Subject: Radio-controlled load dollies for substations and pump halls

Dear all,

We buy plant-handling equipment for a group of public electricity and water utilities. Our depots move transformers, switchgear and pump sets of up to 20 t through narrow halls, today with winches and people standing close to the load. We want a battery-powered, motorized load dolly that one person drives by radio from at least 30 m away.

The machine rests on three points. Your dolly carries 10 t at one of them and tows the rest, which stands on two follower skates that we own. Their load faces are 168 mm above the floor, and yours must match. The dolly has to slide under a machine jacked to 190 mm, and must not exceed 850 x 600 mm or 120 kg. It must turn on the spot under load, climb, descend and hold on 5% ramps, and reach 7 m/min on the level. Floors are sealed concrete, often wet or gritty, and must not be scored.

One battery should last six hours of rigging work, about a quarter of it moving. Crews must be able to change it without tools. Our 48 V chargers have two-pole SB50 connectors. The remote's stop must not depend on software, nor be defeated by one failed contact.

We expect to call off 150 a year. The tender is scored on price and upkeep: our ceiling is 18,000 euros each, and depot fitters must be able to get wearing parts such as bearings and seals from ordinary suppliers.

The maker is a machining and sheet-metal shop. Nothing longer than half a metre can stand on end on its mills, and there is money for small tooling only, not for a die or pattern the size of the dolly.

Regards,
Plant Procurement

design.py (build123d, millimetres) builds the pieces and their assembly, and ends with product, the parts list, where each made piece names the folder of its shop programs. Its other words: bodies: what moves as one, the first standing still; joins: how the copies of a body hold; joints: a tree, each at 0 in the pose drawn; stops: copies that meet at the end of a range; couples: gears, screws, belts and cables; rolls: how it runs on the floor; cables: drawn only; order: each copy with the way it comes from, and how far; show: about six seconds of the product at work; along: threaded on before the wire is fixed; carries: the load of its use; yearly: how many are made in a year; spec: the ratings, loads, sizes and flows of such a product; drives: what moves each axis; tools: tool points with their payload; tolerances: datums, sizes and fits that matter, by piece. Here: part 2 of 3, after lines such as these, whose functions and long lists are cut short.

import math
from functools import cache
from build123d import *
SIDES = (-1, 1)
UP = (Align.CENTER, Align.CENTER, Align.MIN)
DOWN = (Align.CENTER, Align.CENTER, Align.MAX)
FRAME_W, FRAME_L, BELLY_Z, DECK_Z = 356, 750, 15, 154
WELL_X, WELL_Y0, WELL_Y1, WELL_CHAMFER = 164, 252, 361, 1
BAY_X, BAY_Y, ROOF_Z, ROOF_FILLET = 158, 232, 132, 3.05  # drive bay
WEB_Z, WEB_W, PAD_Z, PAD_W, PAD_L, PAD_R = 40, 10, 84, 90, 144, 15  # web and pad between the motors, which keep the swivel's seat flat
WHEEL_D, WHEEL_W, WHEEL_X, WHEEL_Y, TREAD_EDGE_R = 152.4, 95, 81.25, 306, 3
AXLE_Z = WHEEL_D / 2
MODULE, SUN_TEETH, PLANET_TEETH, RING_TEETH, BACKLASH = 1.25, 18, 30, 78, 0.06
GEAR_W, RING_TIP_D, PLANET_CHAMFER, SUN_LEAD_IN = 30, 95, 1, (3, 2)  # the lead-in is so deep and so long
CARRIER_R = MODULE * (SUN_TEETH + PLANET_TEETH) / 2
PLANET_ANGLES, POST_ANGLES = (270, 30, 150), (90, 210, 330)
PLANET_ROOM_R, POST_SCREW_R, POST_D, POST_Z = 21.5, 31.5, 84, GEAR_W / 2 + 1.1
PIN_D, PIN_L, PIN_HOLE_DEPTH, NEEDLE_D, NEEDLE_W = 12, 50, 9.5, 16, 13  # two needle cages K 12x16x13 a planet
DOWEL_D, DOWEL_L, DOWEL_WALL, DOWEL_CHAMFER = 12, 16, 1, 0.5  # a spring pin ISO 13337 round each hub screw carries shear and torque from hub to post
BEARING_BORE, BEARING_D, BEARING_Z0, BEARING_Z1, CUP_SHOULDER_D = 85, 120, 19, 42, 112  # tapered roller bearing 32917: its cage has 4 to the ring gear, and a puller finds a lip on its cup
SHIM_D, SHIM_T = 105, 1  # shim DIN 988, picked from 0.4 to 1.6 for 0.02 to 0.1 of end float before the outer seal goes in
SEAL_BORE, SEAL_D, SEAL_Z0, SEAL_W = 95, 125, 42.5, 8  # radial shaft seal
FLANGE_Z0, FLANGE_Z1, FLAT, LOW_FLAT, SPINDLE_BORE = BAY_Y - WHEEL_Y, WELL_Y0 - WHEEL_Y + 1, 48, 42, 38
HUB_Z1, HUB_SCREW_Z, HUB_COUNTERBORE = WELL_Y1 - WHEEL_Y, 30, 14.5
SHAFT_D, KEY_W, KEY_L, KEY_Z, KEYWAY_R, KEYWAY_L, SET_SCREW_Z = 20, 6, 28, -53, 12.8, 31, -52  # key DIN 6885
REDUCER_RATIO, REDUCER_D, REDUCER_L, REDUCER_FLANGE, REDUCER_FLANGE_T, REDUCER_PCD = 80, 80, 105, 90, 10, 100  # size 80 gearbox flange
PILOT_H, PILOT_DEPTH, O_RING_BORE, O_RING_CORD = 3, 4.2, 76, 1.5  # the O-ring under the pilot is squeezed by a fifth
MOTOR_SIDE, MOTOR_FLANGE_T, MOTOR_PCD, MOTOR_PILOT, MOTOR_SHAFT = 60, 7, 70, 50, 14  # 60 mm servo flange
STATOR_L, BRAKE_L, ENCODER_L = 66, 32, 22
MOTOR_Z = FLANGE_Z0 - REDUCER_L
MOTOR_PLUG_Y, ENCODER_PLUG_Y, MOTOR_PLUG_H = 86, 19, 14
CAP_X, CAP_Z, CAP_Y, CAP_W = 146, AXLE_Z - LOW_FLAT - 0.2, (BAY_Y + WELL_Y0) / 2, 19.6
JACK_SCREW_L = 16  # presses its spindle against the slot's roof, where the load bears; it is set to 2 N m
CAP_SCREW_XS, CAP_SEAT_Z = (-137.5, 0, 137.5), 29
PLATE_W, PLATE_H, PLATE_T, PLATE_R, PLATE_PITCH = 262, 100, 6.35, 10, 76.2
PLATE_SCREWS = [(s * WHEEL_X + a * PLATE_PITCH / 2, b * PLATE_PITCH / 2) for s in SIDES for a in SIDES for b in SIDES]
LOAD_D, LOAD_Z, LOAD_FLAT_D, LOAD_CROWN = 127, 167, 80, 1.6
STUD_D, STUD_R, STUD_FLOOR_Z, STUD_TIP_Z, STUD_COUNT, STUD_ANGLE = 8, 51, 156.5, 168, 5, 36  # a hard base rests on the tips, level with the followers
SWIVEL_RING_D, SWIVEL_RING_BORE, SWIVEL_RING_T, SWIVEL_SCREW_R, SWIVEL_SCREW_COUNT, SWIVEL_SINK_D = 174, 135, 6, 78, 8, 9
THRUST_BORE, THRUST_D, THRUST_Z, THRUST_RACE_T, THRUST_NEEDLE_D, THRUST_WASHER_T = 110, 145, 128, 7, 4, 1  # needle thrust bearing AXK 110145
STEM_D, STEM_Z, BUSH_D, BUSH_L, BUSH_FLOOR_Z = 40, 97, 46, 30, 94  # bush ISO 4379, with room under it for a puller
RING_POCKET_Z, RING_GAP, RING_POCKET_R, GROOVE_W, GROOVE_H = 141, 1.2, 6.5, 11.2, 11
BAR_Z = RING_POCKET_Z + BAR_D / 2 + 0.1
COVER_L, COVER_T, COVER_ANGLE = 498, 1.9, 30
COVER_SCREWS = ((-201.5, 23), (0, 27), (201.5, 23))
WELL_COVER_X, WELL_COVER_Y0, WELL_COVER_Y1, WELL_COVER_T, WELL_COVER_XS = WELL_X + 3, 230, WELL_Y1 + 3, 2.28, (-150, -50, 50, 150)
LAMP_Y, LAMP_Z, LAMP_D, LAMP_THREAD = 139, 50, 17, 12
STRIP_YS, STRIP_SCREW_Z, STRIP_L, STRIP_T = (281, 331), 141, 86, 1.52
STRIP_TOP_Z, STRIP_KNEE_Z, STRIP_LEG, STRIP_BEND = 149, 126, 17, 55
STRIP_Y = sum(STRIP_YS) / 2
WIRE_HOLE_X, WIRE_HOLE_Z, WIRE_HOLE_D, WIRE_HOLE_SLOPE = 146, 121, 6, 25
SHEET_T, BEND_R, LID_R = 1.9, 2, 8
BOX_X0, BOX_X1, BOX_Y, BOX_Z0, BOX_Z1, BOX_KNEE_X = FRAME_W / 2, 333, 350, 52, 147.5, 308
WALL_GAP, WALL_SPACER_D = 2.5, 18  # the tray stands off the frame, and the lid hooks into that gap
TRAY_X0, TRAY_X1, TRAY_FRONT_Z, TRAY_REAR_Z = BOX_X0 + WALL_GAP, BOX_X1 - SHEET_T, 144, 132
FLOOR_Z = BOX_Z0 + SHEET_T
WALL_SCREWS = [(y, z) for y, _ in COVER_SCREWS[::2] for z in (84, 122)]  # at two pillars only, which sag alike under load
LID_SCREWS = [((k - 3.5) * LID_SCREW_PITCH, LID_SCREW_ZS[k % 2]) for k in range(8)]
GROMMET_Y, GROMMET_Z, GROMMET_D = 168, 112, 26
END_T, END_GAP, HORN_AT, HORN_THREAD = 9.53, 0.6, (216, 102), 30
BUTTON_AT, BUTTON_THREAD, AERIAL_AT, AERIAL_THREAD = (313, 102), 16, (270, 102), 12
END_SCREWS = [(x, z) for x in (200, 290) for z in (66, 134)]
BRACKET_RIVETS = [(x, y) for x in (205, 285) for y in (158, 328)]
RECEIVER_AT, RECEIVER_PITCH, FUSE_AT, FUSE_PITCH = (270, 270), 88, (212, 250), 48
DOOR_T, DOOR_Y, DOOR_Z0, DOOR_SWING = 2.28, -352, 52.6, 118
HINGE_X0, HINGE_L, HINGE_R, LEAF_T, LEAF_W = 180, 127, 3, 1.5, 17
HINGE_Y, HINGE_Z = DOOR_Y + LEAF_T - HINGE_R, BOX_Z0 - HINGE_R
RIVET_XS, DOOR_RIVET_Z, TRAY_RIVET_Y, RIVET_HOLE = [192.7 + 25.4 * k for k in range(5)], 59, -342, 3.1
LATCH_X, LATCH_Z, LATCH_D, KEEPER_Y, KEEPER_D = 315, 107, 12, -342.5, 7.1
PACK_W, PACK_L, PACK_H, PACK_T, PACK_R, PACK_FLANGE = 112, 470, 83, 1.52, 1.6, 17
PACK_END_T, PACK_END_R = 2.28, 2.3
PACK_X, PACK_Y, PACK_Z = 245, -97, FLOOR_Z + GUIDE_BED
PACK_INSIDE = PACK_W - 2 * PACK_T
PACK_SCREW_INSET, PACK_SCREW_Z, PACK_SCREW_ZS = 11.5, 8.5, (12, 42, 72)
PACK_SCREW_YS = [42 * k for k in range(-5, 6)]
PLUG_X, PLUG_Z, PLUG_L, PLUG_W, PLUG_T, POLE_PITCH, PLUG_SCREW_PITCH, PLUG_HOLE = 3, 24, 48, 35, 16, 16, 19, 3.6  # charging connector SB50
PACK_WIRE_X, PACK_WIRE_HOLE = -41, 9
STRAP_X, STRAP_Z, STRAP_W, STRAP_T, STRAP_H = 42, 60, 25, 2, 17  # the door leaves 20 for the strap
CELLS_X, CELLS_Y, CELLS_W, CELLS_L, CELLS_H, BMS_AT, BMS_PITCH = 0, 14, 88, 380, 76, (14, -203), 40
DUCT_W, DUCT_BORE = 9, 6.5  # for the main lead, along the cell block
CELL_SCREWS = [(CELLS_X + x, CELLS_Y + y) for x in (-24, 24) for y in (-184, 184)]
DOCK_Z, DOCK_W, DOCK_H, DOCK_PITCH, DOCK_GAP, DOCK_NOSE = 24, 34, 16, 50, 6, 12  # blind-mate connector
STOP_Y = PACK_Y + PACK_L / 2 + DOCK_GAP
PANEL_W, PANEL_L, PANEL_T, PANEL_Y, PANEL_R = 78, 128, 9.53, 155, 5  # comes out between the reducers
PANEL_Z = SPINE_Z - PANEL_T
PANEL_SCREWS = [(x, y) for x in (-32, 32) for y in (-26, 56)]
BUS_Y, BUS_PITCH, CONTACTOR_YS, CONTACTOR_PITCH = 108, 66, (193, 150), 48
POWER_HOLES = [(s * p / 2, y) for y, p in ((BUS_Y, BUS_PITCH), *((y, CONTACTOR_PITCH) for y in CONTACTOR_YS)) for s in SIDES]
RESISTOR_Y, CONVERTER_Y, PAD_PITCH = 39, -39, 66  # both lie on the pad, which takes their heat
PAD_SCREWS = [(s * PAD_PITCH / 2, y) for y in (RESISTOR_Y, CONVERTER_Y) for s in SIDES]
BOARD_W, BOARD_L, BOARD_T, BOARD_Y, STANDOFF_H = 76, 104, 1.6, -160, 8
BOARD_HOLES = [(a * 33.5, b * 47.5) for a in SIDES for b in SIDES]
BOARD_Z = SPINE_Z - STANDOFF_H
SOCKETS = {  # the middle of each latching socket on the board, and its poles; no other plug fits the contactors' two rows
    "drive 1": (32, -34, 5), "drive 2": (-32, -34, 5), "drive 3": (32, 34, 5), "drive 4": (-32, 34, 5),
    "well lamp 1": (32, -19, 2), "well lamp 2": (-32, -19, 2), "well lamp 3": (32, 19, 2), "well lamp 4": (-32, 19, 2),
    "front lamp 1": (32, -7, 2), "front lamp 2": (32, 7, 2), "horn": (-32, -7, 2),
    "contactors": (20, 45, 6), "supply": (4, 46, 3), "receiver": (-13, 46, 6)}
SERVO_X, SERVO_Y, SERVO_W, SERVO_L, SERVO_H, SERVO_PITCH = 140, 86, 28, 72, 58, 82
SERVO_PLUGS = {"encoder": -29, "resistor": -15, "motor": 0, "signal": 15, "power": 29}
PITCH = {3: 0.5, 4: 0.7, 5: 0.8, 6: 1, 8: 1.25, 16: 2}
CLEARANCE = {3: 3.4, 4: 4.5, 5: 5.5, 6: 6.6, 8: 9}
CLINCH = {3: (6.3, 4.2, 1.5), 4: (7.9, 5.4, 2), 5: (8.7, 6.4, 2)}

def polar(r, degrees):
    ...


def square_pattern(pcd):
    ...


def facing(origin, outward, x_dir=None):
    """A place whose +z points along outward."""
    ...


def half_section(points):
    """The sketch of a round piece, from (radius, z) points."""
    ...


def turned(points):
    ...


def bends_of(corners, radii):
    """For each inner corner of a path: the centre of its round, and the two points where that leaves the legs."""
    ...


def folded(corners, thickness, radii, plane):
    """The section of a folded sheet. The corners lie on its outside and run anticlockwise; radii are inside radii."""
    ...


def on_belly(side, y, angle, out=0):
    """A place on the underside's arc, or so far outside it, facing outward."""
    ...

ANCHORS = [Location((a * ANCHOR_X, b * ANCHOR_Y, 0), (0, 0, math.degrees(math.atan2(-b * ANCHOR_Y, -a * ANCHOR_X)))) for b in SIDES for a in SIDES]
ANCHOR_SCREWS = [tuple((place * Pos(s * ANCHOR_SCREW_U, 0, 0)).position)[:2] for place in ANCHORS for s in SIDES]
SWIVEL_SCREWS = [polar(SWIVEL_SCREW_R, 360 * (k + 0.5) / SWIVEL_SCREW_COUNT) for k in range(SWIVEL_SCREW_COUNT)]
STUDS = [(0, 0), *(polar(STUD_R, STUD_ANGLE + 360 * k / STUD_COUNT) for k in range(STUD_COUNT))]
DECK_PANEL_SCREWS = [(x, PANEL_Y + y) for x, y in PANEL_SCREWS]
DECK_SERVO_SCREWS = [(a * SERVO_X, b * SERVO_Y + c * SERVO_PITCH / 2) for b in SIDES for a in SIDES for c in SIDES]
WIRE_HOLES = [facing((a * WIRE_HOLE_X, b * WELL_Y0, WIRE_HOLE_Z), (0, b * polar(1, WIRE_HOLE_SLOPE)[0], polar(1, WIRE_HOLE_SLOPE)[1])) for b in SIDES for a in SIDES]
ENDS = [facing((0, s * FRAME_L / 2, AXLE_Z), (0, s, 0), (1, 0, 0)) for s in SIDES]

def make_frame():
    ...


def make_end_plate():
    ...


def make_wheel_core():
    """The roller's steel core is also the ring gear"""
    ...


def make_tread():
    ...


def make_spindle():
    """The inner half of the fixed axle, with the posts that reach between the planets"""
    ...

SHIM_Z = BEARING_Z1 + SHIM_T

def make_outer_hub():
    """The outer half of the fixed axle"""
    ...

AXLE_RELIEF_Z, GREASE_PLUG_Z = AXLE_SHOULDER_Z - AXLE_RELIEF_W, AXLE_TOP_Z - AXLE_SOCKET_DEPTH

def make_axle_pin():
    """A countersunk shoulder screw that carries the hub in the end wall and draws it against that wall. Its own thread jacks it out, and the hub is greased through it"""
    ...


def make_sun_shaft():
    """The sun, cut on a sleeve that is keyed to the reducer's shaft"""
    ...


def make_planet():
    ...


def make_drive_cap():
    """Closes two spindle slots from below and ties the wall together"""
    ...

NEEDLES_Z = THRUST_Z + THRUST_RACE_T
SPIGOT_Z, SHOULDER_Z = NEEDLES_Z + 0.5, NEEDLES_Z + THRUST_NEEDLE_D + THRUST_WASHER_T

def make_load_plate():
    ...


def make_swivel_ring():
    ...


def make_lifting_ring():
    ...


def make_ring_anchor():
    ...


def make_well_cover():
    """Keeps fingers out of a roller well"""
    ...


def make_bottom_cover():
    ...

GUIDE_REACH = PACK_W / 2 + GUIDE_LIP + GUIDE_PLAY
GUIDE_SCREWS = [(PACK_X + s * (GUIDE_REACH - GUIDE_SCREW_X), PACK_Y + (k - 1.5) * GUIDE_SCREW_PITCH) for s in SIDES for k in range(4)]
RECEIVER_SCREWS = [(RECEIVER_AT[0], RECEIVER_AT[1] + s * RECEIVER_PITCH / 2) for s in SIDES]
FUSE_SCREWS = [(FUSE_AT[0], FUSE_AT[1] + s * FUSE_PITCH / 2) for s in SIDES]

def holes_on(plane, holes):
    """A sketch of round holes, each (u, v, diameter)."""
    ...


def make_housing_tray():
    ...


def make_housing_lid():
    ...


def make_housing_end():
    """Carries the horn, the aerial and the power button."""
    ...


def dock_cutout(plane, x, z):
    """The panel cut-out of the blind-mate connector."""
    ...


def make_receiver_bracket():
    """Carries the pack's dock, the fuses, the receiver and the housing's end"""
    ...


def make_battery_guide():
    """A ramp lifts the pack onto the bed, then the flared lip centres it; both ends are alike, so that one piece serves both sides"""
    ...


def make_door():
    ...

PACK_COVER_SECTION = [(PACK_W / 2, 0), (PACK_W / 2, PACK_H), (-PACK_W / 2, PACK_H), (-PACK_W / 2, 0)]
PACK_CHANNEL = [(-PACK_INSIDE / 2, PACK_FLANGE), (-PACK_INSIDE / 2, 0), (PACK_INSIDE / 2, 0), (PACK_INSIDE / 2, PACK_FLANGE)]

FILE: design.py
PACK_END_Z0, PACK_END_Z1, PACK_NOTCH = PACK_T + 0.1, PACK_H - PACK_T - PACK_R, (PACK_T + PACK_R + 1, PACK_FLANGE + 1)
PACK_SIDE_SCREWS = [(y, PACK_SCREW_Z) for y in PACK_SCREW_YS] + [(s * (PACK_L / 2 - PACK_SCREW_INSET), z) for s in SIDES for z in PACK_SCREW_ZS]
BMS_SCREWS = [(BMS_AT[0] + s * BMS_PITCH / 2, BMS_AT[1]) for s in SIDES]
PACK_BASE_HOLES = [(x, y, CLEARANCE[4]) for x, y in CELL_SCREWS + BMS_SCREWS]
PLUG_SCREWS = [(PLUG_X - 8 + s * PLUG_SCREW_PITCH / 2, PLUG_Z) for s in SIDES]
PACK_WIRES = [(PACK_WIRE_X, PLUG_Z + s * POLE_PITCH / 2) for s in SIDES]
STRAP_SCREWS = [(s * STRAP_X, STRAP_Z) for s in SIDES]
PLUG_END_HOLES = [(x, z, CLINCH[3][1]) for x, z in PLUG_SCREWS] + [(x, z, PACK_WIRE_HOLE) for x, z in PACK_WIRES] + [(x, z, CLINCH[4][1]) for x, z in STRAP_SCREWS]


def make_pack_cover():
    with BuildPart() as cover:
        extrude(folded(PACK_COVER_SECTION, PACK_T, [PACK_R] * 2, Plane.XZ), amount=PACK_L / 2, both=True)
        extrude(holes_on(Plane.YZ, [(y, z, CLEARANCE[3]) for y, z in PACK_SIDE_SCREWS]), amount=PACK_W, both=True, mode=Mode.SUBTRACT)
    return cover.part


def make_pack_base():
    with BuildPart() as base:
        extrude(folded(PACK_CHANNEL, PACK_T, [PACK_R] * 2, Plane.XZ), amount=PACK_L / 2, both=True)
        with GridLocations(PACK_INSIDE, PACK_L, 2, 2):
            Box(2 * PACK_NOTCH[0], 2 * PACK_NOTCH[1], PACK_H, mode=Mode.SUBTRACT)
        extrude(holes_on(Plane.YZ, [(y, PACK_SCREW_Z, CLINCH[3][1]) for y in PACK_SCREW_YS]), amount=PACK_W, both=True, mode=Mode.SUBTRACT)
        extrude(holes_on(Plane.XY, PACK_BASE_HOLES), amount=PACK_T, mode=Mode.SUBTRACT)
    return base.part


def pack_end_blank():
    with BuildPart() as end:
        extrude(folded(PACK_CHANNEL, PACK_END_T, [PACK_END_R] * 2, Plane.XY.offset(PACK_END_Z0)), amount=PACK_END_Z1 - PACK_END_Z0, dir=(0, 0, 1))
        extrude(holes_on(Plane.YZ, [(PACK_SCREW_INSET, z, CLINCH[3][1]) for z in PACK_SCREW_ZS]), amount=PACK_W, both=True, mode=Mode.SUBTRACT)
    return end.part


def make_pack_dock_end():
    with BuildPart() as end:
        add(pack_end_blank())
        extrude(dock_cutout(Plane.XZ, 0, DOCK_Z), amount=-PACK_END_T, mode=Mode.SUBTRACT)
    return end.part


def make_pack_plug_end():
    with BuildPart() as end:
        add(pack_end_blank())
        extrude(holes_on(Plane.XZ, PLUG_END_HOLES), amount=-PACK_END_T, mode=Mode.SUBTRACT)
    return end.part


STRIP_SECTION = [(-polar(STRIP_LEG, STRIP_BEND)[1], STRIP_KNEE_Z - polar(STRIP_LEG, STRIP_BEND)[0]), (0, STRIP_KNEE_Z), (0, STRIP_TOP_Z)]


def make_lamp_bracket():
    with BuildPart() as bracket:
        extrude(folded(STRIP_SECTION, STRIP_T, [PACK_R], Plane.XZ), amount=STRIP_L / 2, both=True)
        extrude(holes_on(Plane.YZ, [(y - STRIP_Y, STRIP_SCREW_Z, CLEARANCE[4]) for y in STRIP_YS]), amount=-STRIP_T, mode=Mode.SUBTRACT)
    return bracket.part


PANEL_THREADS = [(x, y - PANEL_Y) for x, y in POWER_HOLES]


def make_power_panel():
    """An insulating plate under the deck"""
    with BuildPart() as plate:
        with BuildSketch():
            RectangleRounded(PANEL_W, PANEL_L, PANEL_R)
            with Locations(PANEL_THREADS):
                Circle(4 / 2, mode=Mode.SUBTRACT)
            with Locations(PANEL_SCREWS):
                Circle(CLEARANCE[5] / 2, mode=Mode.SUBTRACT)
        extrude(amount=PANEL_T)
    return plate.part


def make_motion_board():
    with BuildPart() as board:
        with BuildSketch():
            Rectangle(BOARD_W, BOARD_L)
            with Locations(BOARD_HOLES):
                Circle(3.2 / 2, mode=Mode.SUBTRACT)
        extrude(amount=BOARD_T)
    return board.part


# Bought parts: outer sizes and mounting faces only, and seals as they sit when fitted
# The screws of drives, caps, anchors and housing, the axle pins and the grease plugs go in with thread locker
# Spindle flanges, drive caps, the wall grommet and the bottom cover are bedded in soft sealant, which closes the bay against the wells and the floor
# Each hub holds 80 g of lithium EP grease NLGI 1, topped up through its axle pin; the swivel is packed with the same, and opens from above

HEX_KEY = {3: 2.5, 4: 3, 5: 4, 6: 5, 8: 6}
SMALL_HEX_KEY = {3: 2, 4: 2.5, 5: 3, 6: 4, 8: 5}
CAP_HEAD = {3: 5.5, 4: 7, 5: 8.5, 6: 10, 8: 13}
BUTTON_HEAD = {3: 5.7, 4: 7.6, 5: 9.5, 6: 10.5}


def socket_screw(d, length, head, top, key, depth):
    tip = min(0.12 * d, 0.6)
    with BuildPart() as screw:
        revolve(half_section([(0, -length), (d / 2 - tip, -length), (d / 2, tip - length), *head, (0, top)]), Axis.Z)
        with BuildSketch(Plane.XY.offset(top)):
            RegularPolygon(key / 2, 6, major_radius=False)
        extrude(amount=-depth, mode=Mode.SUBTRACT)
    return screw.part


def cap_screw(d, length):
    r = CAP_HEAD[d] / 2
    return socket_screw(d, length, [(d / 2, 0), (r, 0), (r, 0.9 * d), (r - 0.09 * d, d)], d, HEX_KEY[d], 0.55 * d)


def button_screw(d, length):
    r, high = BUTTON_HEAD[d] / 2, 0.55 * d
    return socket_screw(d, length, [(d / 2, 0), (r, 0), (r, 0.15 * high), (0.88 * r, 0.45 * high), (0.68 * r, 0.78 * high), (0.44 * r, high)], high, SMALL_HEX_KEY[d], 0.6 * high)


def countersunk_screw(d, length):
    return socket_screw(d, length, [(d / 2, -0.62 * d), (1.12 * d, 0)], 0, SMALL_HEX_KEY[d], 0.44 * d)


def set_screw(d, length):
    return socket_screw(d, length, [(d / 2, 0)], 0, d / 2, 0.39 * length)


def clinch_nut(d):
    body, shank, high = CLINCH[d]
    return turned([(d / 2, -0.9), (shank / 2, -0.9), (shank / 2, 0), (body / 2, 0), (body / 2, high), (d / 2, high)])


def rivet(grip):
    head = [(2.62, 0), (2.2, 0.8), (1.3, 1.5), (0, 1.8)]
    return turned([(r, -grip - z) for r, z in head[::-1]] + [(1.5, -grip), (1.5, 0), *head])


def sleeve(bore, d, z0, z1):
    return turned([(bore / 2, z0), (d / 2, z0), (d / 2, z1), (bore / 2, z1)])


def dowel_sleeve():
    """Sprung into its seats, with its middle at z = 0."""
    bore, r, end = DOWEL_D / 2 - DOWEL_WALL, DOWEL_D / 2 + 0.025, DOWEL_L / 2
    return turned([(bore, -end), (r - 0.4, -end), (r, 2 - end), (r, end - 2), (r - 0.4, end), (bore, end)])


def bearing_cone():
    """The inner ring with its rollers; the small end is at z = 0, and the cage stands out beyond it."""
    wide = BEARING_Z1 - BEARING_Z0
    return turned([(BEARING_BORE / 2, 0), (47, 0), (47, 2), (49, 2), (49, -2), (52, -2), (52, 2), (54, 2), (56.95, 19), (50, 20), (50, wide), (BEARING_BORE / 2, wide)])


def bearing_cup():
    return turned([(53.7, 0), (BEARING_D / 2, 0), (BEARING_D / 2, 18), (56.83, 18)])


def shaft_seal():
    """Its closed back is at the top."""
    inner, outer = SEAL_BORE / 2, SEAL_D / 2
    return turned([(outer, 0), (outer, SEAL_W), (inner + 1.5, SEAL_W), (inner, 3.5), (inner, 2.5), (inner + 3, 2), (inner + 4, SEAL_W - 2.5), (outer - 2.5, SEAL_W - 2.5), (outer - 2.5, 0)])


def reducer_case():
    """The output face is at z = 0."""
    with BuildPart() as case:
        Box(REDUCER_FLANGE, REDUCER_FLANGE, REDUCER_FLANGE_T, align=DOWN)
        Cylinder(58, REDUCER_FLANGE_T, align=DOWN, mode=Mode.INTERSECT)
        Cylinder(REDUCER_D / 2 - 0.01, PILOT_H, align=UP)
        Cylinder(REDUCER_D / 2, REDUCER_L - 20, align=DOWN)
        with BuildSketch(Plane.XY.offset(-REDUCER_L)):
            RectangleRounded(MOTOR_SIDE + 2, MOTOR_SIDE + 2, 6)
        extrude(amount=20)
        with Locations(square_pattern(REDUCER_PCD)):
            Cylinder(CLEARANCE[6] / 2, REDUCER_FLANGE_T, align=DOWN, mode=Mode.SUBTRACT)
        with Locations([(x, y, -REDUCER_L) for x, y in square_pattern(MOTOR_PCD)]):
            Cylinder(5 / 2, 12, align=UP, mode=Mode.SUBTRACT)
        add(turned([(0, PILOT_H), (12.53, PILOT_H), (12.53, -8), (30.03, -8), (30.03, -66), (18.03, -66), (18.03, -73), (15.03, -73), (15.03, 4 - REDUCER_L), (MOTOR_PILOT / 2, 4 - REDUCER_L), (MOTOR_PILOT / 2, -REDUCER_L), (0, -REDUCER_L)]), mode=Mode.SUBTRACT)
    return case.part


def key_outline():
    with BuildSketch(Plane.YZ.offset(SHAFT_D / 2 - 3.5)) as sketch:
        with Locations((0, KEY_Z)):
            SlotOverall(KEY_L, KEY_W, rotation=90)
    return sketch.sketch


def reducer_output():
    z = FLANGE_Z0
    with BuildPart() as shaft:
        revolve(half_section([(0, z + 40), (SHAFT_D / 2 - 1, z + 40), (SHAFT_D / 2 - 0.005, z + 39), (SHAFT_D / 2 - 0.005, z + 5), (12.5, z + 5), (12.5, z - 8.1), (30, z - 8.1), (30, z - 65.9), (0, z - 65.9)]), Axis.Z)
        extrude(key_outline(), amount=KEY_W, mode=Mode.SUBTRACT)
    return shaft.part


def parallel_key():
    with BuildPart() as key:
        extrude(key_outline(), amount=KEY_W)
    return key.part


def reducer_input():
    with BuildPart() as hub:
        revolve(half_section([(0, -66.1), (18, -66.1), (18, -72.9), (15, -72.9), (15, 5 - REDUCER_L), (MOTOR_SHAFT / 2, 5 - REDUCER_L), (MOTOR_SHAFT / 2, 31 - REDUCER_L), (0, 31 - REDUCER_L)]), Axis.Z)
        with Locations((0, 5, 5 - REDUCER_L)):
            Box(5, 8.6, 26, align=UP, mode=Mode.SUBTRACT)
    return hub.part


def motor_section():
    with BuildSketch() as sketch:
        Rectangle(MOTOR_SIDE, MOTOR_SIDE)
        with GridLocations(MOTOR_SIDE, MOTOR_SIDE, 2, 2):
            RectangleRounded(21, 21, 5, mode=Mode.SUBTRACT)
    return sketch.sketch


def motor_stator():
    """The flange face is at z = 0, and the power plug hangs below."""
    with BuildPart() as stator:
        extrude(motor_section(), amount=-STATOR_L)
        with BuildSketch():
            RectangleRounded(MOTOR_SIDE, MOTOR_SIDE, 5)
            with Locations(square_pattern(MOTOR_PCD)):
                Circle(CLEARANCE[5] / 2, mode=Mode.SUBTRACT)
        extrude(amount=-MOTOR_FLANGE_T)
        Cylinder(MOTOR_PILOT / 2 - 0.01, 3, align=UP)
        with Locations((0, -(MOTOR_SIDE + MOTOR_PLUG_H) / 2, MOTOR_PLUG_Y - WHEEL_Y - MOTOR_Z)):
            Box(24, MOTOR_PLUG_H, 18)
        add(turned([(0, 3), (7.03, 3), (7.03, -12), (15.5, -12), (15.5, -STATOR_L), (0, -STATOR_L)]), mode=Mode.SUBTRACT)
    return stator.part


def motor_rotor():
    """Keyed shaft, magnets, brake disc and code wheel."""
    disc, code = -STATOR_L - 8, -STATOR_L - BRAKE_L - 4
    with BuildPart() as rotor:
        revolve(half_section([(0, 30), (7, 30), (7, -12.2), (15, -12.2), (15, 2 - STATOR_L), (6, 2 - STATOR_L), (6, disc), (21, disc), (21, disc - 3), (6, disc - 3), (6, code), (14, code), (14, code - 2), (0, code - 2)]), Axis.Z)
        with Locations((0, 6.5, 8)):
            Box(5, 5, 20, align=UP)
    return rotor.part


def motor_brake():
    with BuildPart() as brake:
        extrude(motor_section(), amount=-BRAKE_L)
        add(turned([(0, 0), (6.03, 0), (6.03, -7.8), (22, -7.8), (22, -11.2), (6.03, -11.2), (6.03, -BRAKE_L), (0, -BRAKE_L)]), mode=Mode.SUBTRACT)
    return brake.part


def motor_encoder():
    with BuildPart() as encoder:
        extrude(motor_section(), amount=-ENCODER_L)
        with Locations((0, -(MOTOR_SIDE + MOTOR_PLUG_H) / 2, ENCODER_PLUG_Y - WHEEL_Y - MOTOR_Z + STATOR_L + BRAKE_L)):
            Box(24, MOTOR_PLUG_H, 14)
        Cylinder(16, 8, align=DOWN, mode=Mode.SUBTRACT)
    return encoder.part


def eared_unit(width, length, height, pitch, terminals, round_body=False):
    """A unit that hangs from z = 0 by two ears along x. Each terminal is (x, y, width, length)."""
    with BuildPart() as unit:
        with BuildSketch():
            RectangleRounded(pitch + 10, min(length, 20), 3)
            with GridLocations(pitch, 0, 2, 1):
                Circle(CLEARANCE[4] / 2, mode=Mode.SUBTRACT)
        extrude(amount=-EAR_T)
        with BuildSketch():
            Circle(width / 2) if round_body else RectangleRounded(width, length, 2)
        extrude(amount=-height)
        for x, y, across, along in terminals:
            with Locations((x, y, -height)):
                Box(across, along, TERMINAL_H, align=DOWN)
    return unit.part


EAR_T, TERMINAL_H = 4, 8
CONTACTOR_H, FUSE_H, BUS_H, RESISTOR_H, CONVERTER_H, RECEIVER_H = 45, 20, 24, 24, 22, 36
BUS_OUTLETS, BUS_TAP_X, FUSE_TERMINALS, RECEIVER_SOCKETS = (-7, 7, -21, 21), -25, ((8, 0), (-8, 0), (0, 18)), ((-22, -38), (0, 20))


def standing_unit(width, length, height, pitch, terminals, terminal_h):
    """A unit that stands on z = 0, screwed from below, with its terminals on top."""
    with BuildPart() as unit:
        with BuildSketch():
            RectangleRounded(width, length, 5)
        extrude(amount=height)
        with Locations([(x, y, height) for x, y in terminals]):
            Box(10, 10, terminal_h, align=UP)
        with GridLocations(0, pitch, 1, 2):
            Cylinder(4 / 2, 9, align=UP, mode=Mode.SUBTRACT)
    return unit.part


def aerial_dome():
    """Stands outside the steel housing, and within the frame's length."""
    with BuildPart() as dome:
        Cylinder(22, 14, align=UP)
        fillet(dome.edges().sort_by(Axis.Z)[-1], 8)
        Cylinder(AERIAL_THREAD / 2, 16, align=DOWN)
    return dome.part


def lamp_bar():
    with BuildPart() as bar:
        Box(11, 76, 4, align=UP)
        chamfer(bar.edges().filter_by(Axis.Y).group_by(Axis.Z)[-1], 1)
    return bar.part


def hinge_leaf(fixed):
    """One half of the piano hinge about the x axis, with every other knuckle; the fixed half keeps the pin."""
    knuckle = HINGE_L / 9
    holes = [(x - HINGE_X0, TRAY_RIVET_Y - HINGE_Y if fixed else DOOR_RIVET_Z - HINGE_Z, RIVET_HOLE) for x in RIVET_XS]
    face = Plane.XY.offset(HINGE_R) if fixed else Plane.XZ.offset(LEAF_T - HINGE_R)
    with BuildPart() as leaf:
        with BuildSketch(face):
            Rectangle(HINGE_L, LEAF_W, align=Align.MIN)
        extrude(amount=-LEAF_T)
        extrude(holes_on(face, holes), amount=-LEAF_T, mode=Mode.SUBTRACT)
        with Locations(Plane.YZ):
            Cylinder(HINGE_R, HINGE_L, align=UP)
            with Locations([(0, 0, (k + 0.5) * knuckle) for k in range(fixed, 9, 2)]):
                Box(2 * HINGE_R + 0.6, 2 * HINGE_R + 0.6, knuckle + 0.2, mode=Mode.SUBTRACT)
            Cylinder(1.4 if fixed else 1.45, HINGE_L, align=UP, mode=Mode.ADD if fixed else Mode.SUBTRACT)
    return leaf.part


LATCH_BARREL, CAM_T = 15.5, 2


def latch_knob():
    """The door's outer face is at z = 0."""
    with BuildPart() as knob:
        revolve(half_section([(0, 9), (5.5, 9), (6.5, 8), (6.5, 2.6), (3.5, 2.6), (3.5, -LATCH_BARREL - 0.1), (0, -LATCH_BARREL - 0.1)]), Axis.Z)
        Box(4.8, 4.8, LATCH_BARREL + 0.1 + CAM_T, align=DOWN)
        with Locations((0, 0, 9)):
            Box(14, 1.6, 2, align=DOWN, mode=Mode.SUBTRACT)
        with Locations((0, 0, -LATCH_BARREL - 0.1 - CAM_T)):
            Cylinder(3 / 2, 8, align=UP, mode=Mode.SUBTRACT)
    return knob.part


def latch_cam():
    with BuildPart() as cam:
        with BuildSketch():
            with Locations((3.75, 0)):
                SlotCenterToCenter(7.5, 9)
            Rectangle(4.85, 4.85, mode=Mode.SUBTRACT)
        extrude(amount=-CAM_T)
    return cam.part


def hexagon(flats, height, bore):
    with BuildPart() as body:
        with BuildSketch():
            RegularPolygon(flats / 2, 6, major_radius=False)
        extrude(amount=height)
        Hole(bore / 2)
    return body.part


def board_standoff():
    with BuildPart() as standoff:
        add(hexagon(5.5, STANDOFF_H, 3))
        Cylinder(3 / 2, 2, align=UP)
        Cylinder(3 / 2, 6, align=DOWN)
    return standoff.part


def pack_plug():
    """Lies on z = 0 with its mouth toward +x."""
    with BuildPart() as plug:
        Box(PLUG_L, PLUG_W, PLUG_T, align=UP)
        fillet(plug.edges().filter_by(Axis.X), 1.5)
        # Two round barrels take the leads
        with BuildSketch(Plane.YZ.offset(-PLUG_L / 2)):
            Rectangle(2 * PLUG_W, 3 * PLUG_T)
            with Locations([(s * (POLE_PITCH / 2 + 0.5), PLUG_T / 2) for s in SIDES]):
                RectangleRounded(POLE_PITCH + 2, PLUG_T, PLUG_T / 2 - 1, mode=Mode.SUBTRACT)
        extrude(amount=5, mode=Mode.SUBTRACT)
        # Mouths, the coding groove between them, and a notch in each side
        with Locations([(PLUG_L / 2, s * (POLE_PITCH / 2 + 1), PLUG_T / 2) for s in SIDES]):
            Box(25, 12, 11, mode=Mode.SUBTRACT)
        with Locations((PLUG_L / 2, 0, 0)):
            Box(25, 3.5, PLUG_T, mode=Mode.SUBTRACT)
        with Locations([(PLUG_L / 2 - 16, s * PLUG_W / 2, 0) for s in SIDES]):
            Box(3, 3, PLUG_T, mode=Mode.SUBTRACT)
        with Locations([(x - PLUG_X, 0, PLUG_T) for x, _ in PLUG_SCREWS]):
            CounterBoreHole(PLUG_HOLE / 2, 7.5 / 2, 4)
    return plug.part


def pack_strap():
    """Lies on z = 0 by its two ends and bows out between them."""
    end, leg, top = STRAP_X + 7, STRAP_X - 8, STRAP_H - STRAP_T
    with BuildPart() as strap:
        with BuildSketch(Plane.XZ):
            Polygon((-end, 0), (-leg, 0), (-leg, top), (leg, top), (leg, 0), (end, 0), (end, STRAP_T), (leg + STRAP_T, STRAP_T), (leg + STRAP_T, STRAP_H),
                    (-leg - STRAP_T, STRAP_H), (-leg - STRAP_T, STRAP_T), (-end, STRAP_T), align=None)
        extrude(amount=STRAP_W / 2, both=True)
        with GridLocations(2 * STRAP_X, 0, 2, 1):
            Hole(CLEARANCE[4] / 2)
    return strap.part


def dock_half(sheet, depth, male):
    """One half of the blind-mate connector. The sheet's outer face is at z = 0; the flange lies behind the sheet."""
    with BuildPart() as half:
        with BuildSketch(Plane.XY.offset(DOCK_GAP / 2)):
            RectangleRounded(DOCK_W, DOCK_H, 2)
        extrude(amount=-depth)
        with BuildSketch(Plane.XY.offset(-sheet)):
            RectangleRounded(DOCK_PITCH + 12, DOCK_H + 4, 3)
            with GridLocations(DOCK_PITCH, 0, 2, 1):
                Circle(4 / 2, mode=Mode.SUBTRACT)
        extrude(amount=-7)
        with Locations([(s * POLE_PITCH / 2, 0, DOCK_GAP / 2) for s in SIDES]):
            if male:
                add(turned([(0, 0), (4, 0), (4, DOCK_NOSE - 2), (2.5, DOCK_NOSE), (0, DOCK_NOSE)]))
            else:
                add(turned([(0, 0), (5, 0), (4.02, -1), (4.02, -DOCK_NOSE - 1), (0, -DOCK_NOSE - 1)]), mode=Mode.SUBTRACT)
    return half.part


DOCK_SOCKET_L, DOCK_PLUG_L = 22, 41


def cell_block():
    """Thirteen groups of five 21700 cells between two holders, and the duct of the main lead; the threads are brass inserts beyond the last rows."""
    with BuildPart() as block:
        with Locations((0, 0, 0), (0, 0, CELLS_H - 12)):
            Box(CELLS_W, CELLS_L, 12, align=UP)
        with Locations([((k - 1.5 + row % 2 / 2) * 21.2, (row - 9) * 18.4, 12) for row in range(19) for k in range(4 - row % 2)][:13 * 5]):
            Cylinder(10.5, CELLS_H - 24, align=UP)
        with Locations([(0, s * (CELLS_L / 2 - 6), 0) for s in SIDES]):
            Box(CELLS_W, 12, CELLS_H, align=UP)
        with BuildSketch(Plane.XZ):
            with Locations((-(CELLS_W + DUCT_W) / 2, DOCK_Z - PACK_T)):
                Rectangle(DUCT_W, DUCT_W)
                Circle(DUCT_BORE / 2, mode=Mode.SUBTRACT)
        extrude(amount=CELLS_L / 2, both=True)
        with Locations([(x - CELLS_X, y - CELLS_Y) for x, y in CELL_SCREWS]):
            Cylinder(4 / 2, 9, align=UP, mode=Mode.SUBTRACT)
    return block.part


BMS_W, BMS_L, BMS_H = 60, 36, 38


def battery_manager():
    with BuildPart() as unit:
        Box(BMS_W, BMS_L, BMS_H, align=UP)
        with GridLocations(BMS_PITCH, 0, 2, 1):
            Cylinder(4 / 2, 9, align=UP, mode=Mode.SUBTRACT)
    return unit.part


# Places

CORNERS = [(a, b) for b in SIDES for a in SIDES]
WHEEL_NAMES = ["front left", "rear left", "front right", "rear right"]
HUBS = [facing((a * WHEEL_X, b * WHEEL_Y, AXLE_Z), (0, b, 0), (-b, 0, 0)) for a, b in CORNERS]
PLANETS = [hub * Location((*polar(CARRIER_R, a), 0), (0, 0, a + 180 / PLANET_TEETH)) for hub in HUBS for a in PLANET_ANGLES]
SUNS = [hub * Rot(0, 0, 90) for hub in HUBS]
FLIP = Rot(180, 0, 0)
HUB_ENDS = [hub * end for hub in HUBS for end in (FLIP, Location())]
STRIPS = [Location((a * WELL_X, b * STRIP_Y, 0), (0, 0, 90 - 90 * a)) for a, b in CORNERS]
BAR_ON_STRIP = Pos(0, 0, STRIP_KNEE_Z) * Rot(0, STRIP_BEND - 90, 0) * Pos(-10.5, 0, STRIP_T)
PACK = Pos(PACK_X, PACK_Y, PACK_Z)
PLUG_END = PACK * Pos(0, -PACK_L / 2, 0)
DOCK_END = PACK * Location((0, PACK_L / 2, 0), (0, 0, 180))
PLUG = PLUG_END * facing((PLUG_X, 0, PLUG_Z), (0, -1, 0), (1, 0, 0))
DOCKS = [facing((PACK_X, STOP_Y - DOCK_GAP, PACK_Z + DOCK_Z), (0, 1, 0), (1, 0, 0)), facing((PACK_X, STOP_Y, PACK_Z + DOCK_Z), (0, -1, 0), (1, 0, 0))]
LATCH = facing((LATCH_X, DOOR_Y - DOOR_T, LATCH_Z), (0, -1, 0), (1, 0, 0))
BOARD = Location((0, BOARD_Y, BOARD_Z), (0, 180, 0))
below = lambda x, y, z: Pos(x, y, z) * FLIP

if __name__ == "__main__":
    core, tread, spindle, outer_hub, axle_pin, sun, planet = make_wheel_core(), make_tread(), make_spindle(), make_outer_hub(), make_axle_pin(), make_sun_shaft(), make_planet()
    end_plate, cap, ring, anchor, guide, lamp_bracket = make_end_plate(), make_drive_cap(), make_lifting_ring(), make_ring_anchor(), make_battery_guide(), make_lamp_bracket()
    well_cover = make_well_cover()
    cone, cup, seal, needle, washer = bearing_cone(), bearing_cup(), shaft_seal(), sleeve(PIN_D + 0.03, NEEDLE_D, -NEEDLE_W / 2, NEEDLE_W / 2), sleeve(PIN_D + 0.1, 26, -0.5, 0.5)
    pin = turned([(0, 0), (4.8, 0), (PIN_D / 2, 1.2), (PIN_D / 2, PIN_L - 1.2), (4.8, PIN_L), (0, PIN_L)])
    dowel, case, output, coupling, key = dowel_sleeve(), reducer_case(), reducer_output(), reducer_input(), parallel_key()
    stator, rotor, brake, encoder = motor_stator(), motor_rotor(), motor_brake(), motor_encoder()
    sun_screw, grease_plug, jack_screw, o_ring = set_screw(5, 6), set_screw(6, 6), set_screw(8, JACK_SCREW_L), Torus((O_RING_BORE + O_RING_CORD) / 2, O_RING_CORD / 2)
    m3x16, m4x12, m5x16, m5x20, m6x16, m6x20, m8x20, m8x35 = (cap_screw(*size) for size in ((3, 16), (4, 12), (5, 16), (5, 20), (6, 16), (6, 20), (8, 20), (8, 35)))
    round3x6, round3x8, round4x8, round4x10, round4x16, round5x8, round5x12, round6x16 = (button_screw(*size) for size in ((3, 6), (3, 8), (4, 8), (4, 10), (4, 16), (5, 8), (5, 12), (6, 16)))
    flat4x12, flat8x20, nut3, nut4, nut5 = countersunk_screw(4, 12), countersunk_screw(8, 20), clinch_nut(3), clinch_nut(4), clinch_nut(5)
    hinge_rivet, door_rivet, bracket_rivet = rivet(SHEET_T + LEAF_T), rivet(DOOR_T + LEAF_T), rivet(2 * SHEET_T)
    stud = turned([(0, 0), (3.8, 0), (3.8, 0.6), (STUD_D / 2, 1), (STUD_D / 2, STUD_TIP_Z - STUD_FLOOR_Z - 3.5), (1, STUD_TIP_Z - STUD_FLOOR_Z), (0, STUD_TIP_Z - STUD_FLOOR_Z)])
    thrust_race = turned([(THRUST_BORE / 2 + 1, THRUST_Z), (THRUST_D / 2, THRUST_Z), (THRUST_D / 2, NEEDLES_Z), (THRUST_D / 2 - 1.5, NEEDLES_Z), (THRUST_D / 2 - 1.5, NEEDLES_Z + THRUST_NEEDLE_D),
                          (THRUST_BORE / 2 + 1, NEEDLES_Z + THRUST_NEEDLE_D)])
    wiper = turned([(LOAD_D / 2 + 1.5, 0), (SWIVEL_RING_BORE / 2, 0), (SWIVEL_RING_BORE / 2, SWIVEL_RING_T), (LOAD_D / 2, SWIVEL_RING_T), (LOAD_D / 2, SWIVEL_RING_T - 1.5)])
    lamp = turned([(0, -22), (LAMP_THREAD / 2, -22), (LAMP_THREAD / 2, 0), (LAMP_D / 2, 0), (LAMP_D / 2 - 0.5, 0.7), (0, 1)])
    bar, standoff, shim, wire_seal = lamp_bar(), board_standoff(), sleeve(BEARING_BORE, SHIM_D, BEARING_Z1, SHIM_Z), sleeve(3, WIRE_HOLE_D, -11, -3)
    servo = eared_unit(SERVO_L, SERVO_W, SERVO_H, SERVO_PITCH, [(x, 0, 12, 10) for x in SERVO_PLUGS.values()])
    contactor = eared_unit(36, 36, CONTACTOR_H, CONTACTOR_PITCH, [(-9, 0, 9, 9), (9, 0, 9, 9), (0, 12, 8, 5)], round_body=True)
    wire_grommet = turned([(3.7, -1.5), (6, -1.5), (6, 0), (PACK_WIRE_HOLE / 2, 0), (PACK_WIRE_HOLE / 2, PACK_END_T), (PACK_WIRE_HOLE / 2 + 0.4, PACK_END_T), (PACK_WIRE_HOLE / 2 - 0.4, PACK_END_T + 5),
                           (2, PACK_END_T + 5), (2, PACK_END_T + 1)])
    wall, spacer = TRAY_X0 + SHEET_T - BAY_X, sleeve(6.4, WALL_SPACER_D, 0, WALL_GAP)

    assembly = Compound(children=[
        make_frame(),  # Frame-1
        *[end * end_plate for end in ENDS],  # End plate
        *[end * Pos(x, y, PLATE_T) * flat8x20 for end in ENDS for x, y in PLATE_SCREWS],  # Plate screw
        *[hub * core for hub in HUBS],  # Wheel core
        *[hub * tread for hub in HUBS],  # Tread
        *[end * Pos(0, 0, BEARING_Z0) * cup for end in HUB_ENDS],  # Wheel bearing cup
        *[end * Pos(0, 0, BEARING_Z0) * cone for end in HUB_ENDS],  # Wheel bearing cone
        *[end * Pos(0, 0, SEAL_Z0) * seal for end in HUB_ENDS],  # Shaft seal
        *[hub * shim for hub in HUBS],  # Bearing shim
        *[hub * spindle for hub in HUBS],  # Spindle
        *[hub * outer_hub for hub in HUBS],  # Outer hub
        *[hub * Pos(*polar(POST_SCREW_R, a), HUB_SCREW_Z) * m8x35 for hub in HUBS for a in POST_ANGLES],  # Hub screw
        *[hub * Pos(*polar(POST_SCREW_R, a), POST_Z) * dowel for hub in HUBS for a in POST_ANGLES],  # Dowel sleeve
        *[hub * axle_pin for hub in HUBS],  # Axle pin
        *[hub * Pos(0, 0, GREASE_PLUG_Z - 1) * grease_plug for hub in HUBS],  # Grease plug
        *[place * planet for place in PLANETS],  # Planet
        *[place * Pos(0, 0, s * GEAR_W / 4) * needle for place in PLANETS for s in SIDES],  # Needle bearing
        *[place * Pos(0, 0, -POST_Z - PIN_HOLE_DEPTH) * pin for place in PLANETS],  # Planet pin
        *[place * Pos(0, 0, s * (POST_Z - 0.5)) * washer for place in PLANETS for s in SIDES],  # Thrust washer
        *[place * sun for place in SUNS],  # Sun shaft
        *[place * key for place in SUNS],  # Key
        *[place * facing((0, SHAFT_D / 2 + 6, SET_SCREW_Z), (0, 1, 0)) * sun_screw for place in SUNS],  # Set screw
        *[hub * Pos(0, 0, FLANGE_Z0 + (PILOT_H + PILOT_DEPTH) / 2) * o_ring for hub in HUBS],  # Pilot O-ring
        *[hub * Pos(0, 0, FLANGE_Z0) * case for hub in HUBS],  # Reducer case
        *[place * output for place in SUNS],  # Reducer output
        *[hub * Pos(0, 0, FLANGE_Z0) * coupling for hub in HUBS],  # Reducer input
        *[hub * below(x, y, FLANGE_Z0 - REDUCER_FLANGE_T) * m6x20 for hub in HUBS for x, y in square_pattern(REDUCER_PCD)],  # Reducer screw
        *[hub * Pos(0, 0, MOTOR_Z) * stator for hub in HUBS],  # Motor stator
        *[hub * Pos(0, 0, MOTOR_Z) * rotor for hub in HUBS],  # Motor rotor
        *[hub * Pos(0, 0, MOTOR_Z - STATOR_L) * brake for hub in HUBS],  # Motor brake
        *[hub * Pos(0, 0, MOTOR_Z - STATOR_L - BRAKE_L) * encoder for hub in HUBS],  # Motor encoder
        *[hub * below(x, y, MOTOR_Z - MOTOR_FLANGE_T) * m5x16 for hub in HUBS for x, y in square_pattern(MOTOR_PCD)],  # Motor screw
        *[Pos(0, s * CAP_Y, 0) * cap for s in SIDES],  # Drive cap
        *[below(x, s * CAP_Y, CAP_SEAT_Z) * m6x16 for s in SIDES for x in CAP_SCREW_XS],  # Cap screw
        *[below(a * WHEEL_X, b * CAP_Y, AXLE_Z - LOW_FLAT - JACK_SCREW_L) * jack_screw for a, b in CORNERS],  # Jack screw
        make_load_plate(),  # Load plate-1
        *[Pos(x, y, STUD_FLOOR_Z) * stud for x, y in STUDS],  # Gripper stud
        thrust_race,  # Thrust bearing race-1
        sleeve(THRUST_BORE, THRUST_D, SHOULDER_Z - THRUST_WASHER_T, SHOULDER_Z),  # Thrust bearing washer-1
        Pos(0, 0, THRUST_Z - BUSH_L - 0.5) * sleeve(STEM_D, BUSH_D + 0.04, 0, BUSH_L),  # Swivel bush-1
        Pos(0, 0, DECK_Z - SWIVEL_RING_T) * make_swivel_ring(),  # Swivel ring-1
        Pos(0, 0, DECK_Z - SWIVEL_RING_T) * wiper,  # Wiper-1
        *[Pos(x, y, DECK_Z) * flat4x12 for x, y in SWIVEL_SCREWS],  # Ring screw
        *[place * Pos(0, 0, BAR_Z) * ring for place in ANCHORS],  # Lifting ring

        *[place * Pos(0, 0, RING_POCKET_Z) * anchor for place in ANCHORS],  # Ring anchor
        *[below(x, y, ROOF_Z) * m8x20 for x, y in ANCHOR_SCREWS],  # Anchor screw
        make_bottom_cover(),  # Bottom cover-1
        *[on_belly(s, y, angle, COVER_T) * round5x12 for s in SIDES for y, angle in COVER_SCREWS],  # Cover screw
        *[Location((0, 0, DECK_Z), (0, 0, 90 - 90 * s)) * well_cover for s in SIDES],  # Well cover
        *[Pos(x, s * CAP_Y, DECK_Z + WELL_COVER_T) * round4x10 for s in SIDES for x in WELL_COVER_XS],  # Well cover screw
        *[facing((-FRAME_W / 2, s * LAMP_Y, LAMP_Z), (-1, 0, 0)) * lamp for s in SIDES],  # Front lamp
        *[place * lamp_bracket for place in STRIPS],  # Lamp bracket
        *[place * BAR_ON_STRIP * bar for place in STRIPS],  # Well lamp
        *[place * facing((-STRIP_T, y - STRIP_Y, STRIP_SCREW_Z), (-1, 0, 0)) * round4x10 for place in STRIPS for y in STRIP_YS],  # Lamp screw
        *[hole * wire_seal for hole in WIRE_HOLES],  # Wire seal
        make_housing_tray(),  # Housing tray-1
        make_housing_lid(),  # Housing lid-1
        *[facing((BOX_X0, y, z), (1, 0, 0)) * spacer for y, z in WALL_SCREWS],  # Wall spacer
        *[facing((TRAY_X0 + SHEET_T, y, z), (1, 0, 0)) * round6x16 for y, z in WALL_SCREWS],  # Wall screw
        *[facing((TRAY_X1 - SHEET_T, y, z), (-1, 0, 0)) * nut5 for y, z in LID_SCREWS],  # Lid nut
        *[facing((BOX_X1, y, z), (1, 0, 0)) * round5x8 for y, z in LID_SCREWS],  # Lid screw
        facing((TRAY_X1, KEEPER_Y, LATCH_Z), (-1, 0, 0)) * sleeve(4, KEEPER_D, 0, 8),  # Latch keeper-1
        facing((TRAY_X0 + SHEET_T, GROMMET_Y, GROMMET_Z), (1, 0, 0)) * turned([(11, -wall), (GROMMET_D / 2, -wall), (GROMMET_D / 2, 0), (15.5, 0), (15.5, 2), (11, 2)]),  # Wall grommet-1
        make_receiver_bracket(),  # Receiver bracket-1
        *[Pos(x, y, FLOOR_Z + SHEET_T) * bracket_rivet for x, y in BRACKET_RIVETS],  # Bracket rivet
        Pos(*RECEIVER_AT, FLOOR_Z + SHEET_T) * standing_unit(70, 100, RECEIVER_H, RECEIVER_PITCH, RECEIVER_SOCKETS, 14),  # Receiver-1
        *[below(x, y, BOX_Z0) * round4x10 for x, y in RECEIVER_SCREWS],  # Receiver screw
        Pos(*FUSE_AT, FLOOR_Z + SHEET_T) * standing_unit(36, 60, FUSE_H, FUSE_PITCH, FUSE_TERMINALS, TERMINAL_H),  # Fuse holder-1
        *[below(x, y, BOX_Z0) * round4x10 for x, y in FUSE_SCREWS],  # Fuse screw
        facing((0, BOX_Y, 0), (0, -1, 0), (1, 0, 0)) * make_housing_end(),  # Housing end-1
        *[facing((x, BOX_Y - END_T - SHEET_T, z), (0, -1, 0)) * nut4 for x, z in END_SCREWS],  # End nut
        *[facing((x, BOX_Y, z), (0, 1, 0)) * round4x16 for x, z in END_SCREWS],  # End screw
        facing((HORN_AT[0], BOX_Y, HORN_AT[1]), (0, 1, 0)) * turned([(0, -32), (HORN_THREAD / 2, -32), (HORN_THREAD / 2, 0), (26, 0), (26, 3), (24, 5), (14.5, 5), (14.5, 3.5), (0, 3.5)]),  # Horn-1
        facing((BUTTON_AT[0], BOX_Y, BUTTON_AT[1]), (0, 1, 0)) * turned([(0, -30), (BUTTON_THREAD / 2, -30), (BUTTON_THREAD / 2, 0), (9.5, 0), (9, 1.5), (6, 1.5), (6, 3), (0, 3)]),  # Power button-1
        facing((AERIAL_AT[0], BOX_Y, AERIAL_AT[1]), (0, 1, 0)) * aerial_dome(),  # Aerial-1
        *[Location((PACK_X + s * GUIDE_REACH, PACK_Y, FLOOR_Z), (0, 0, 90 + 90 * s)) * guide for s in SIDES],  # Battery guide
        *[below(x, y, BOX_Z0) * round3x8 for x, y in GUIDE_SCREWS],  # Guide screw
        Pos(HINGE_X0, HINGE_Y, HINGE_Z) * hinge_leaf(True),  # Fixed leaf-1
        Pos(HINGE_X0, HINGE_Y, HINGE_Z) * hinge_leaf(False),  # Door leaf-1
        *[Pos(x, TRAY_RIVET_Y, FLOOR_Z) * hinge_rivet for x in RIVET_XS],  # Hinge rivet
        facing((0, DOOR_Y, 0), (0, -1, 0), (1, 0, 0)) * make_door(),  # Door-1
        *[facing((x, DOOR_Y - DOOR_T, DOOR_RIVET_Z), (0, -1, 0)) * door_rivet for x in RIVET_XS],  # Door rivet
        facing((PACK_X + PLUG_X + 15, DOOR_Y, PACK_Z + PLUG_Z), (0, -1, 0)) * turned([(0, 0), (5, 0), (4.5, -3), (0, -3)]),  # Door bumper-1
        LATCH * turned([(3.55, -LATCH_BARREL), (LATCH_D / 2, -LATCH_BARREL), (LATCH_D / 2, 0), (9.5, 0), (9, 2.5), (3.55, 2.5)]),  # Latch body-1
        LATCH * below(0, 0, -DOOR_T) * hexagon(15, 3, LATCH_D),  # Latch nut-1
        LATCH * latch_knob(),  # Latch knob-1
        LATCH * Pos(0, 0, -LATCH_BARREL - 0.1) * latch_cam(),  # Latch cam-1
        LATCH * below(0, 0, -LATCH_BARREL - 0.1 - CAM_T) * round3x6,  # Cam screw-1
        PACK * make_pack_base(),  # Pack base-1
        PACK * make_pack_cover(),  # Pack cover-1
        PLUG_END * make_pack_plug_end(),  # Pack plug end-1
        DOCK_END * make_pack_dock_end(),  # Pack dock end-1
        *[PACK * facing((s * (PACK_INSIDE / 2 - PACK_T), y, PACK_SCREW_Z), (-s, 0, 0)) * nut3 for s in SIDES for y in PACK_SCREW_YS],  # Base nut
        *[end * facing((s * (PACK_INSIDE / 2 - PACK_END_T), PACK_SCREW_INSET, z), (-s, 0, 0)) * nut3 for end in (PLUG_END, DOCK_END) for s in SIDES for z in PACK_SCREW_ZS],  # Corner nut
        *[PACK * facing((s * PACK_W / 2, y, z), (s, 0, 0)) * round3x6 for s in SIDES for y, z in PACK_SIDE_SCREWS],  # Pack screw
        PACK * Pos(CELLS_X, CELLS_Y, PACK_T) * cell_block(),  # Cell block-1
        PACK * Pos(*BMS_AT, PACK_T) * battery_manager(),  # Battery manager-1
        *[PACK * below(x, y, 0) * round4x8 for x, y, _ in PACK_BASE_HOLES],  # Cell screw
        PLUG * pack_plug(),  # Pack plug-1
        *[PLUG_END * facing((x, PACK_END_T, z), (0, 1, 0)) * nut3 for x, z in PLUG_SCREWS],  # Plug nut
        *[PLUG_END * facing((x, 4 - PLUG_T, z), (0, -1, 0)) * m3x16 for x, z in PLUG_SCREWS],  # Plug screw
        *[PLUG_END * facing((x, 0, z), (0, 1, 0)) * wire_grommet for x, z in PACK_WIRES],  # Pack grommet
        PLUG_END * facing((0, 0, STRAP_Z), (0, -1, 0), (1, 0, 0)) * pack_strap(),  # Pack strap-1
        *[PLUG_END * facing((x, PACK_END_T, z), (0, 1, 0)) * nut4 for x, z in STRAP_SCREWS],  # Strap nut
        *[PLUG_END * facing((x, -STRAP_T, z), (0, -1, 0)) * round4x8 for x, z in STRAP_SCREWS],  # Strap screw
        DOCKS[0] * dock_half(PACK_END_T, DOCK_SOCKET_L, False),  # Dock socket-1
        DOCKS[1] * dock_half(SHEET_T, DOCK_PLUG_L, True),  # Dock plug-1
        *[dock * Pos(s * DOCK_PITCH / 2, 0, 0) * round4x8 for dock in DOCKS for s in SIDES],  # Dock screw
        Pos(0, PANEL_Y, PANEL_Z) * make_power_panel(),  # Power panel-1
        *[below(x, y, PANEL_Z) * m5x20 for x, y in DECK_PANEL_SCREWS],  # Panel screw
        *[Pos(0, y, PANEL_Z) * contactor for y in CONTACTOR_YS],  # Contactor
        Pos(0, BUS_Y, PANEL_Z) * eared_unit(56, 30, BUS_H, BUS_PITCH, [(BUS_TAP_X, 7, 4, 4)] + [(x, 7, 9, 9) for x in (-16, 0, 16)] + [(x, -8, 11, 9) for x in BUS_OUTLETS]),  # Terminal block-1
        Pos(0, RESISTOR_Y, PAD_Z) * eared_unit(56, 56, RESISTOR_H, PAD_PITCH, [(16, 14, 12, 10)]),  # Brake resistor-1
        Pos(0, CONVERTER_Y, PAD_Z) * eared_unit(56, 36, CONVERTER_H, PAD_PITCH, [(-14, 10, 8, 8), (0, 10, 8, 8), (14, 10, 8, 8), (-7, 0, 12, 8)]),  # Converter-1
        *[below(x, y, z - EAR_T) * m4x12 for holes, z in ((POWER_HOLES, PANEL_Z), (PAD_SCREWS, PAD_Z)) for x, y in holes],  # Unit screw
        *[BOARD * Pos(x, y, -STANDOFF_H) * standoff for x, y in BOARD_HOLES],  # Standoff
        BOARD * make_motion_board(),  # Motion board-1
        *[BOARD * Pos(x, y, BOARD_T) * round3x6 for x, y in BOARD_HOLES],  # Board screw
        *[Location((a * SERVO_X, b * SERVO_Y, ROOF_Z), (0, 0, 90 * b)) * servo for a, b in CORNERS],  # Servo drive
        *[below(x, y, ROOF_Z - EAR_T) * m4x12 for x, y in DECK_SERVO_SCREWS],  # Servo screw
    ])


def copies(piece, count, group=0):
    """The names of so many copies of a piece, in the given group of that many."""
    return [f"{piece}-{group * count + k + 1}" for k in range(count)]


def put(names, way, travel, **more):
    return {"put": [names] if isinstance(names, str) else names, "from": list(way), "travel": travel, **more}


def group(name, *steps):
    return {"group": name, "steps": list(steps)}


def made(folder, material, finish):
    return {"folder": folder, "material": material, "finish": finish}


def bought(name, finish, grams, material="steel", threads=(), **more):
    return {"bought": name, "finish": finish, "material": material, "grams": grams, **({"threads": list(threads)} if threads else {}), **more}


def standard(name, finish="zinc steel"):
    return {"bought": name, "finish": finish}


def thread(d, start, end, male=False, pitch=None):
    return {"male": male, "d": d, "pitch": pitch or PITCH[d], "from": list(start), "to": list(end)}


def lead(d, corners, finish="black rubber", body="frame", radius=None):
    """A cable along straight runs with round corners."""
    points = [Vector(*p) for p in corners]
    ways = [(b - a).normalized() for a, b in zip(points, points[1:])]
    through = [(points[0], ways[0])]
    for k, (_, start, end) in enumerate(bends_of(corners, [radius or 3.5 * d] * len(corners))):
        through += [(start, ways[k]), (end, ways[k + 1])]
    through.append((points[-1], ways[-1]))
    through[1:-1] = [here for here, after in zip(through[1:], through[2:]) if min((after[0] - here[0]).length, (here[0] - points[0]).length) > 2]
    return {"d": d, "finish": finish, "through": [[body, [round(v, 2) for v in p], [round(v, 3) for v in way]] for p, way in through]}


def rise(x, y, low, top):
    """The last two corners of a cable that comes along the floor of the bay and up to a terminal."""
    return [(x, y, low), (x, y, top)]


def to_socket(name, low, aside=0):
    x, y, _ = SOCKETS[name]
    return rise(aside - x, BOARD_Y + y, low, BOARD_Z - BOARD_T)


def loop(d, a, b, low, finish="red rubber"):
    """A link that hangs between two terminals."""
    return lead(d, [a, (*a[:2], low), (*b[:2], low), b], finish, radius=min(math.dist(a[:2], b[:2]) / 2, 4 * d))


def through_wall(x, across, up, lane, drop_x, low):
    """From x in the housing through the grommet, over the rear right reducer, which is thus free to come out, and down beside it."""
    y, z, top = GROMMET_Y + across, GROMMET_Z + up, AXLE_Z + REDUCER_D / 2 + 4
    return [(x, y, z), (146, y, z), (112, GROMMET_Y + lane, top), (47, GROMMET_Y + lane, top), (drop_x, GROMMET_Y + lane, 84), (drop_x, GROMMET_Y + lane, low)]


CONTACTOR_Z, BUS_Z = (PANEL_Z - h - TERMINAL_H for h in (CONTACTOR_H, BUS_H))
RESISTOR_Z, CONVERTER_Z = (PAD_Z - h - TERMINAL_H for h in (RESISTOR_H, CONVERTER_H))
SERVO_Z, MOTOR_LEAD_Z = ROOF_Z - SERVO_H - TERMINAL_H, AXLE_Z - (MOTOR_SIDE + MOTOR_PLUG_H) / 2
PLUG_Y, PLUG_BACK_X, WIRE_X, DOCK_LEAD_Z = PACK_Y - PACK_L / 2 - PLUG_T / 2, PACK_X + PLUG_X - PLUG_L / 2, PACK_X + PACK_WIRE_X, PACK_Z + DOCK_Z
MINUS_Z, PLUS_Z = (PACK_Z + z for _, z in PACK_WIRES)
CELLS_Y0, CELLS_Y1 = (PACK_Y + CELLS_Y + s * CELLS_L / 2 for s in SIDES)
BMS_X, BMS_Y, SOCKET_BACK_Y, DOCK_SIDE_X = PACK_X + BMS_AT[0], PACK_Y + BMS_AT[1], STOP_Y - DOCK_GAP / 2 - DOCK_SOCKET_L, PACK_X - DOCK_W / 2
DUCT_X, DOCK_PLUS_X, DOCK_BACK_Y = PACK_X + CELLS_X - (CELLS_W + DUCT_W) / 2, PACK_X - POLE_PITCH / 2, STOP_Y - DOCK_GAP / 2 + DOCK_PLUG_L
(K1_Y, K2_Y), FUSE_Z = CONTACTOR_YS, FLOOR_Z + SHEET_T + FUSE_H + TERMINAL_H / 2
FUSE_IN, FUSE_OUT, FUSE_TAP = ((FUSE_AT[0] + x, FUSE_AT[1] + y) for x, y in FUSE_TERMINALS)
RECEIVER_PLUG, AERIAL_PLUG = ((RECEIVER_AT[0] + x, RECEIVER_AT[1] + y) for x, y in RECEIVER_SOCKETS)
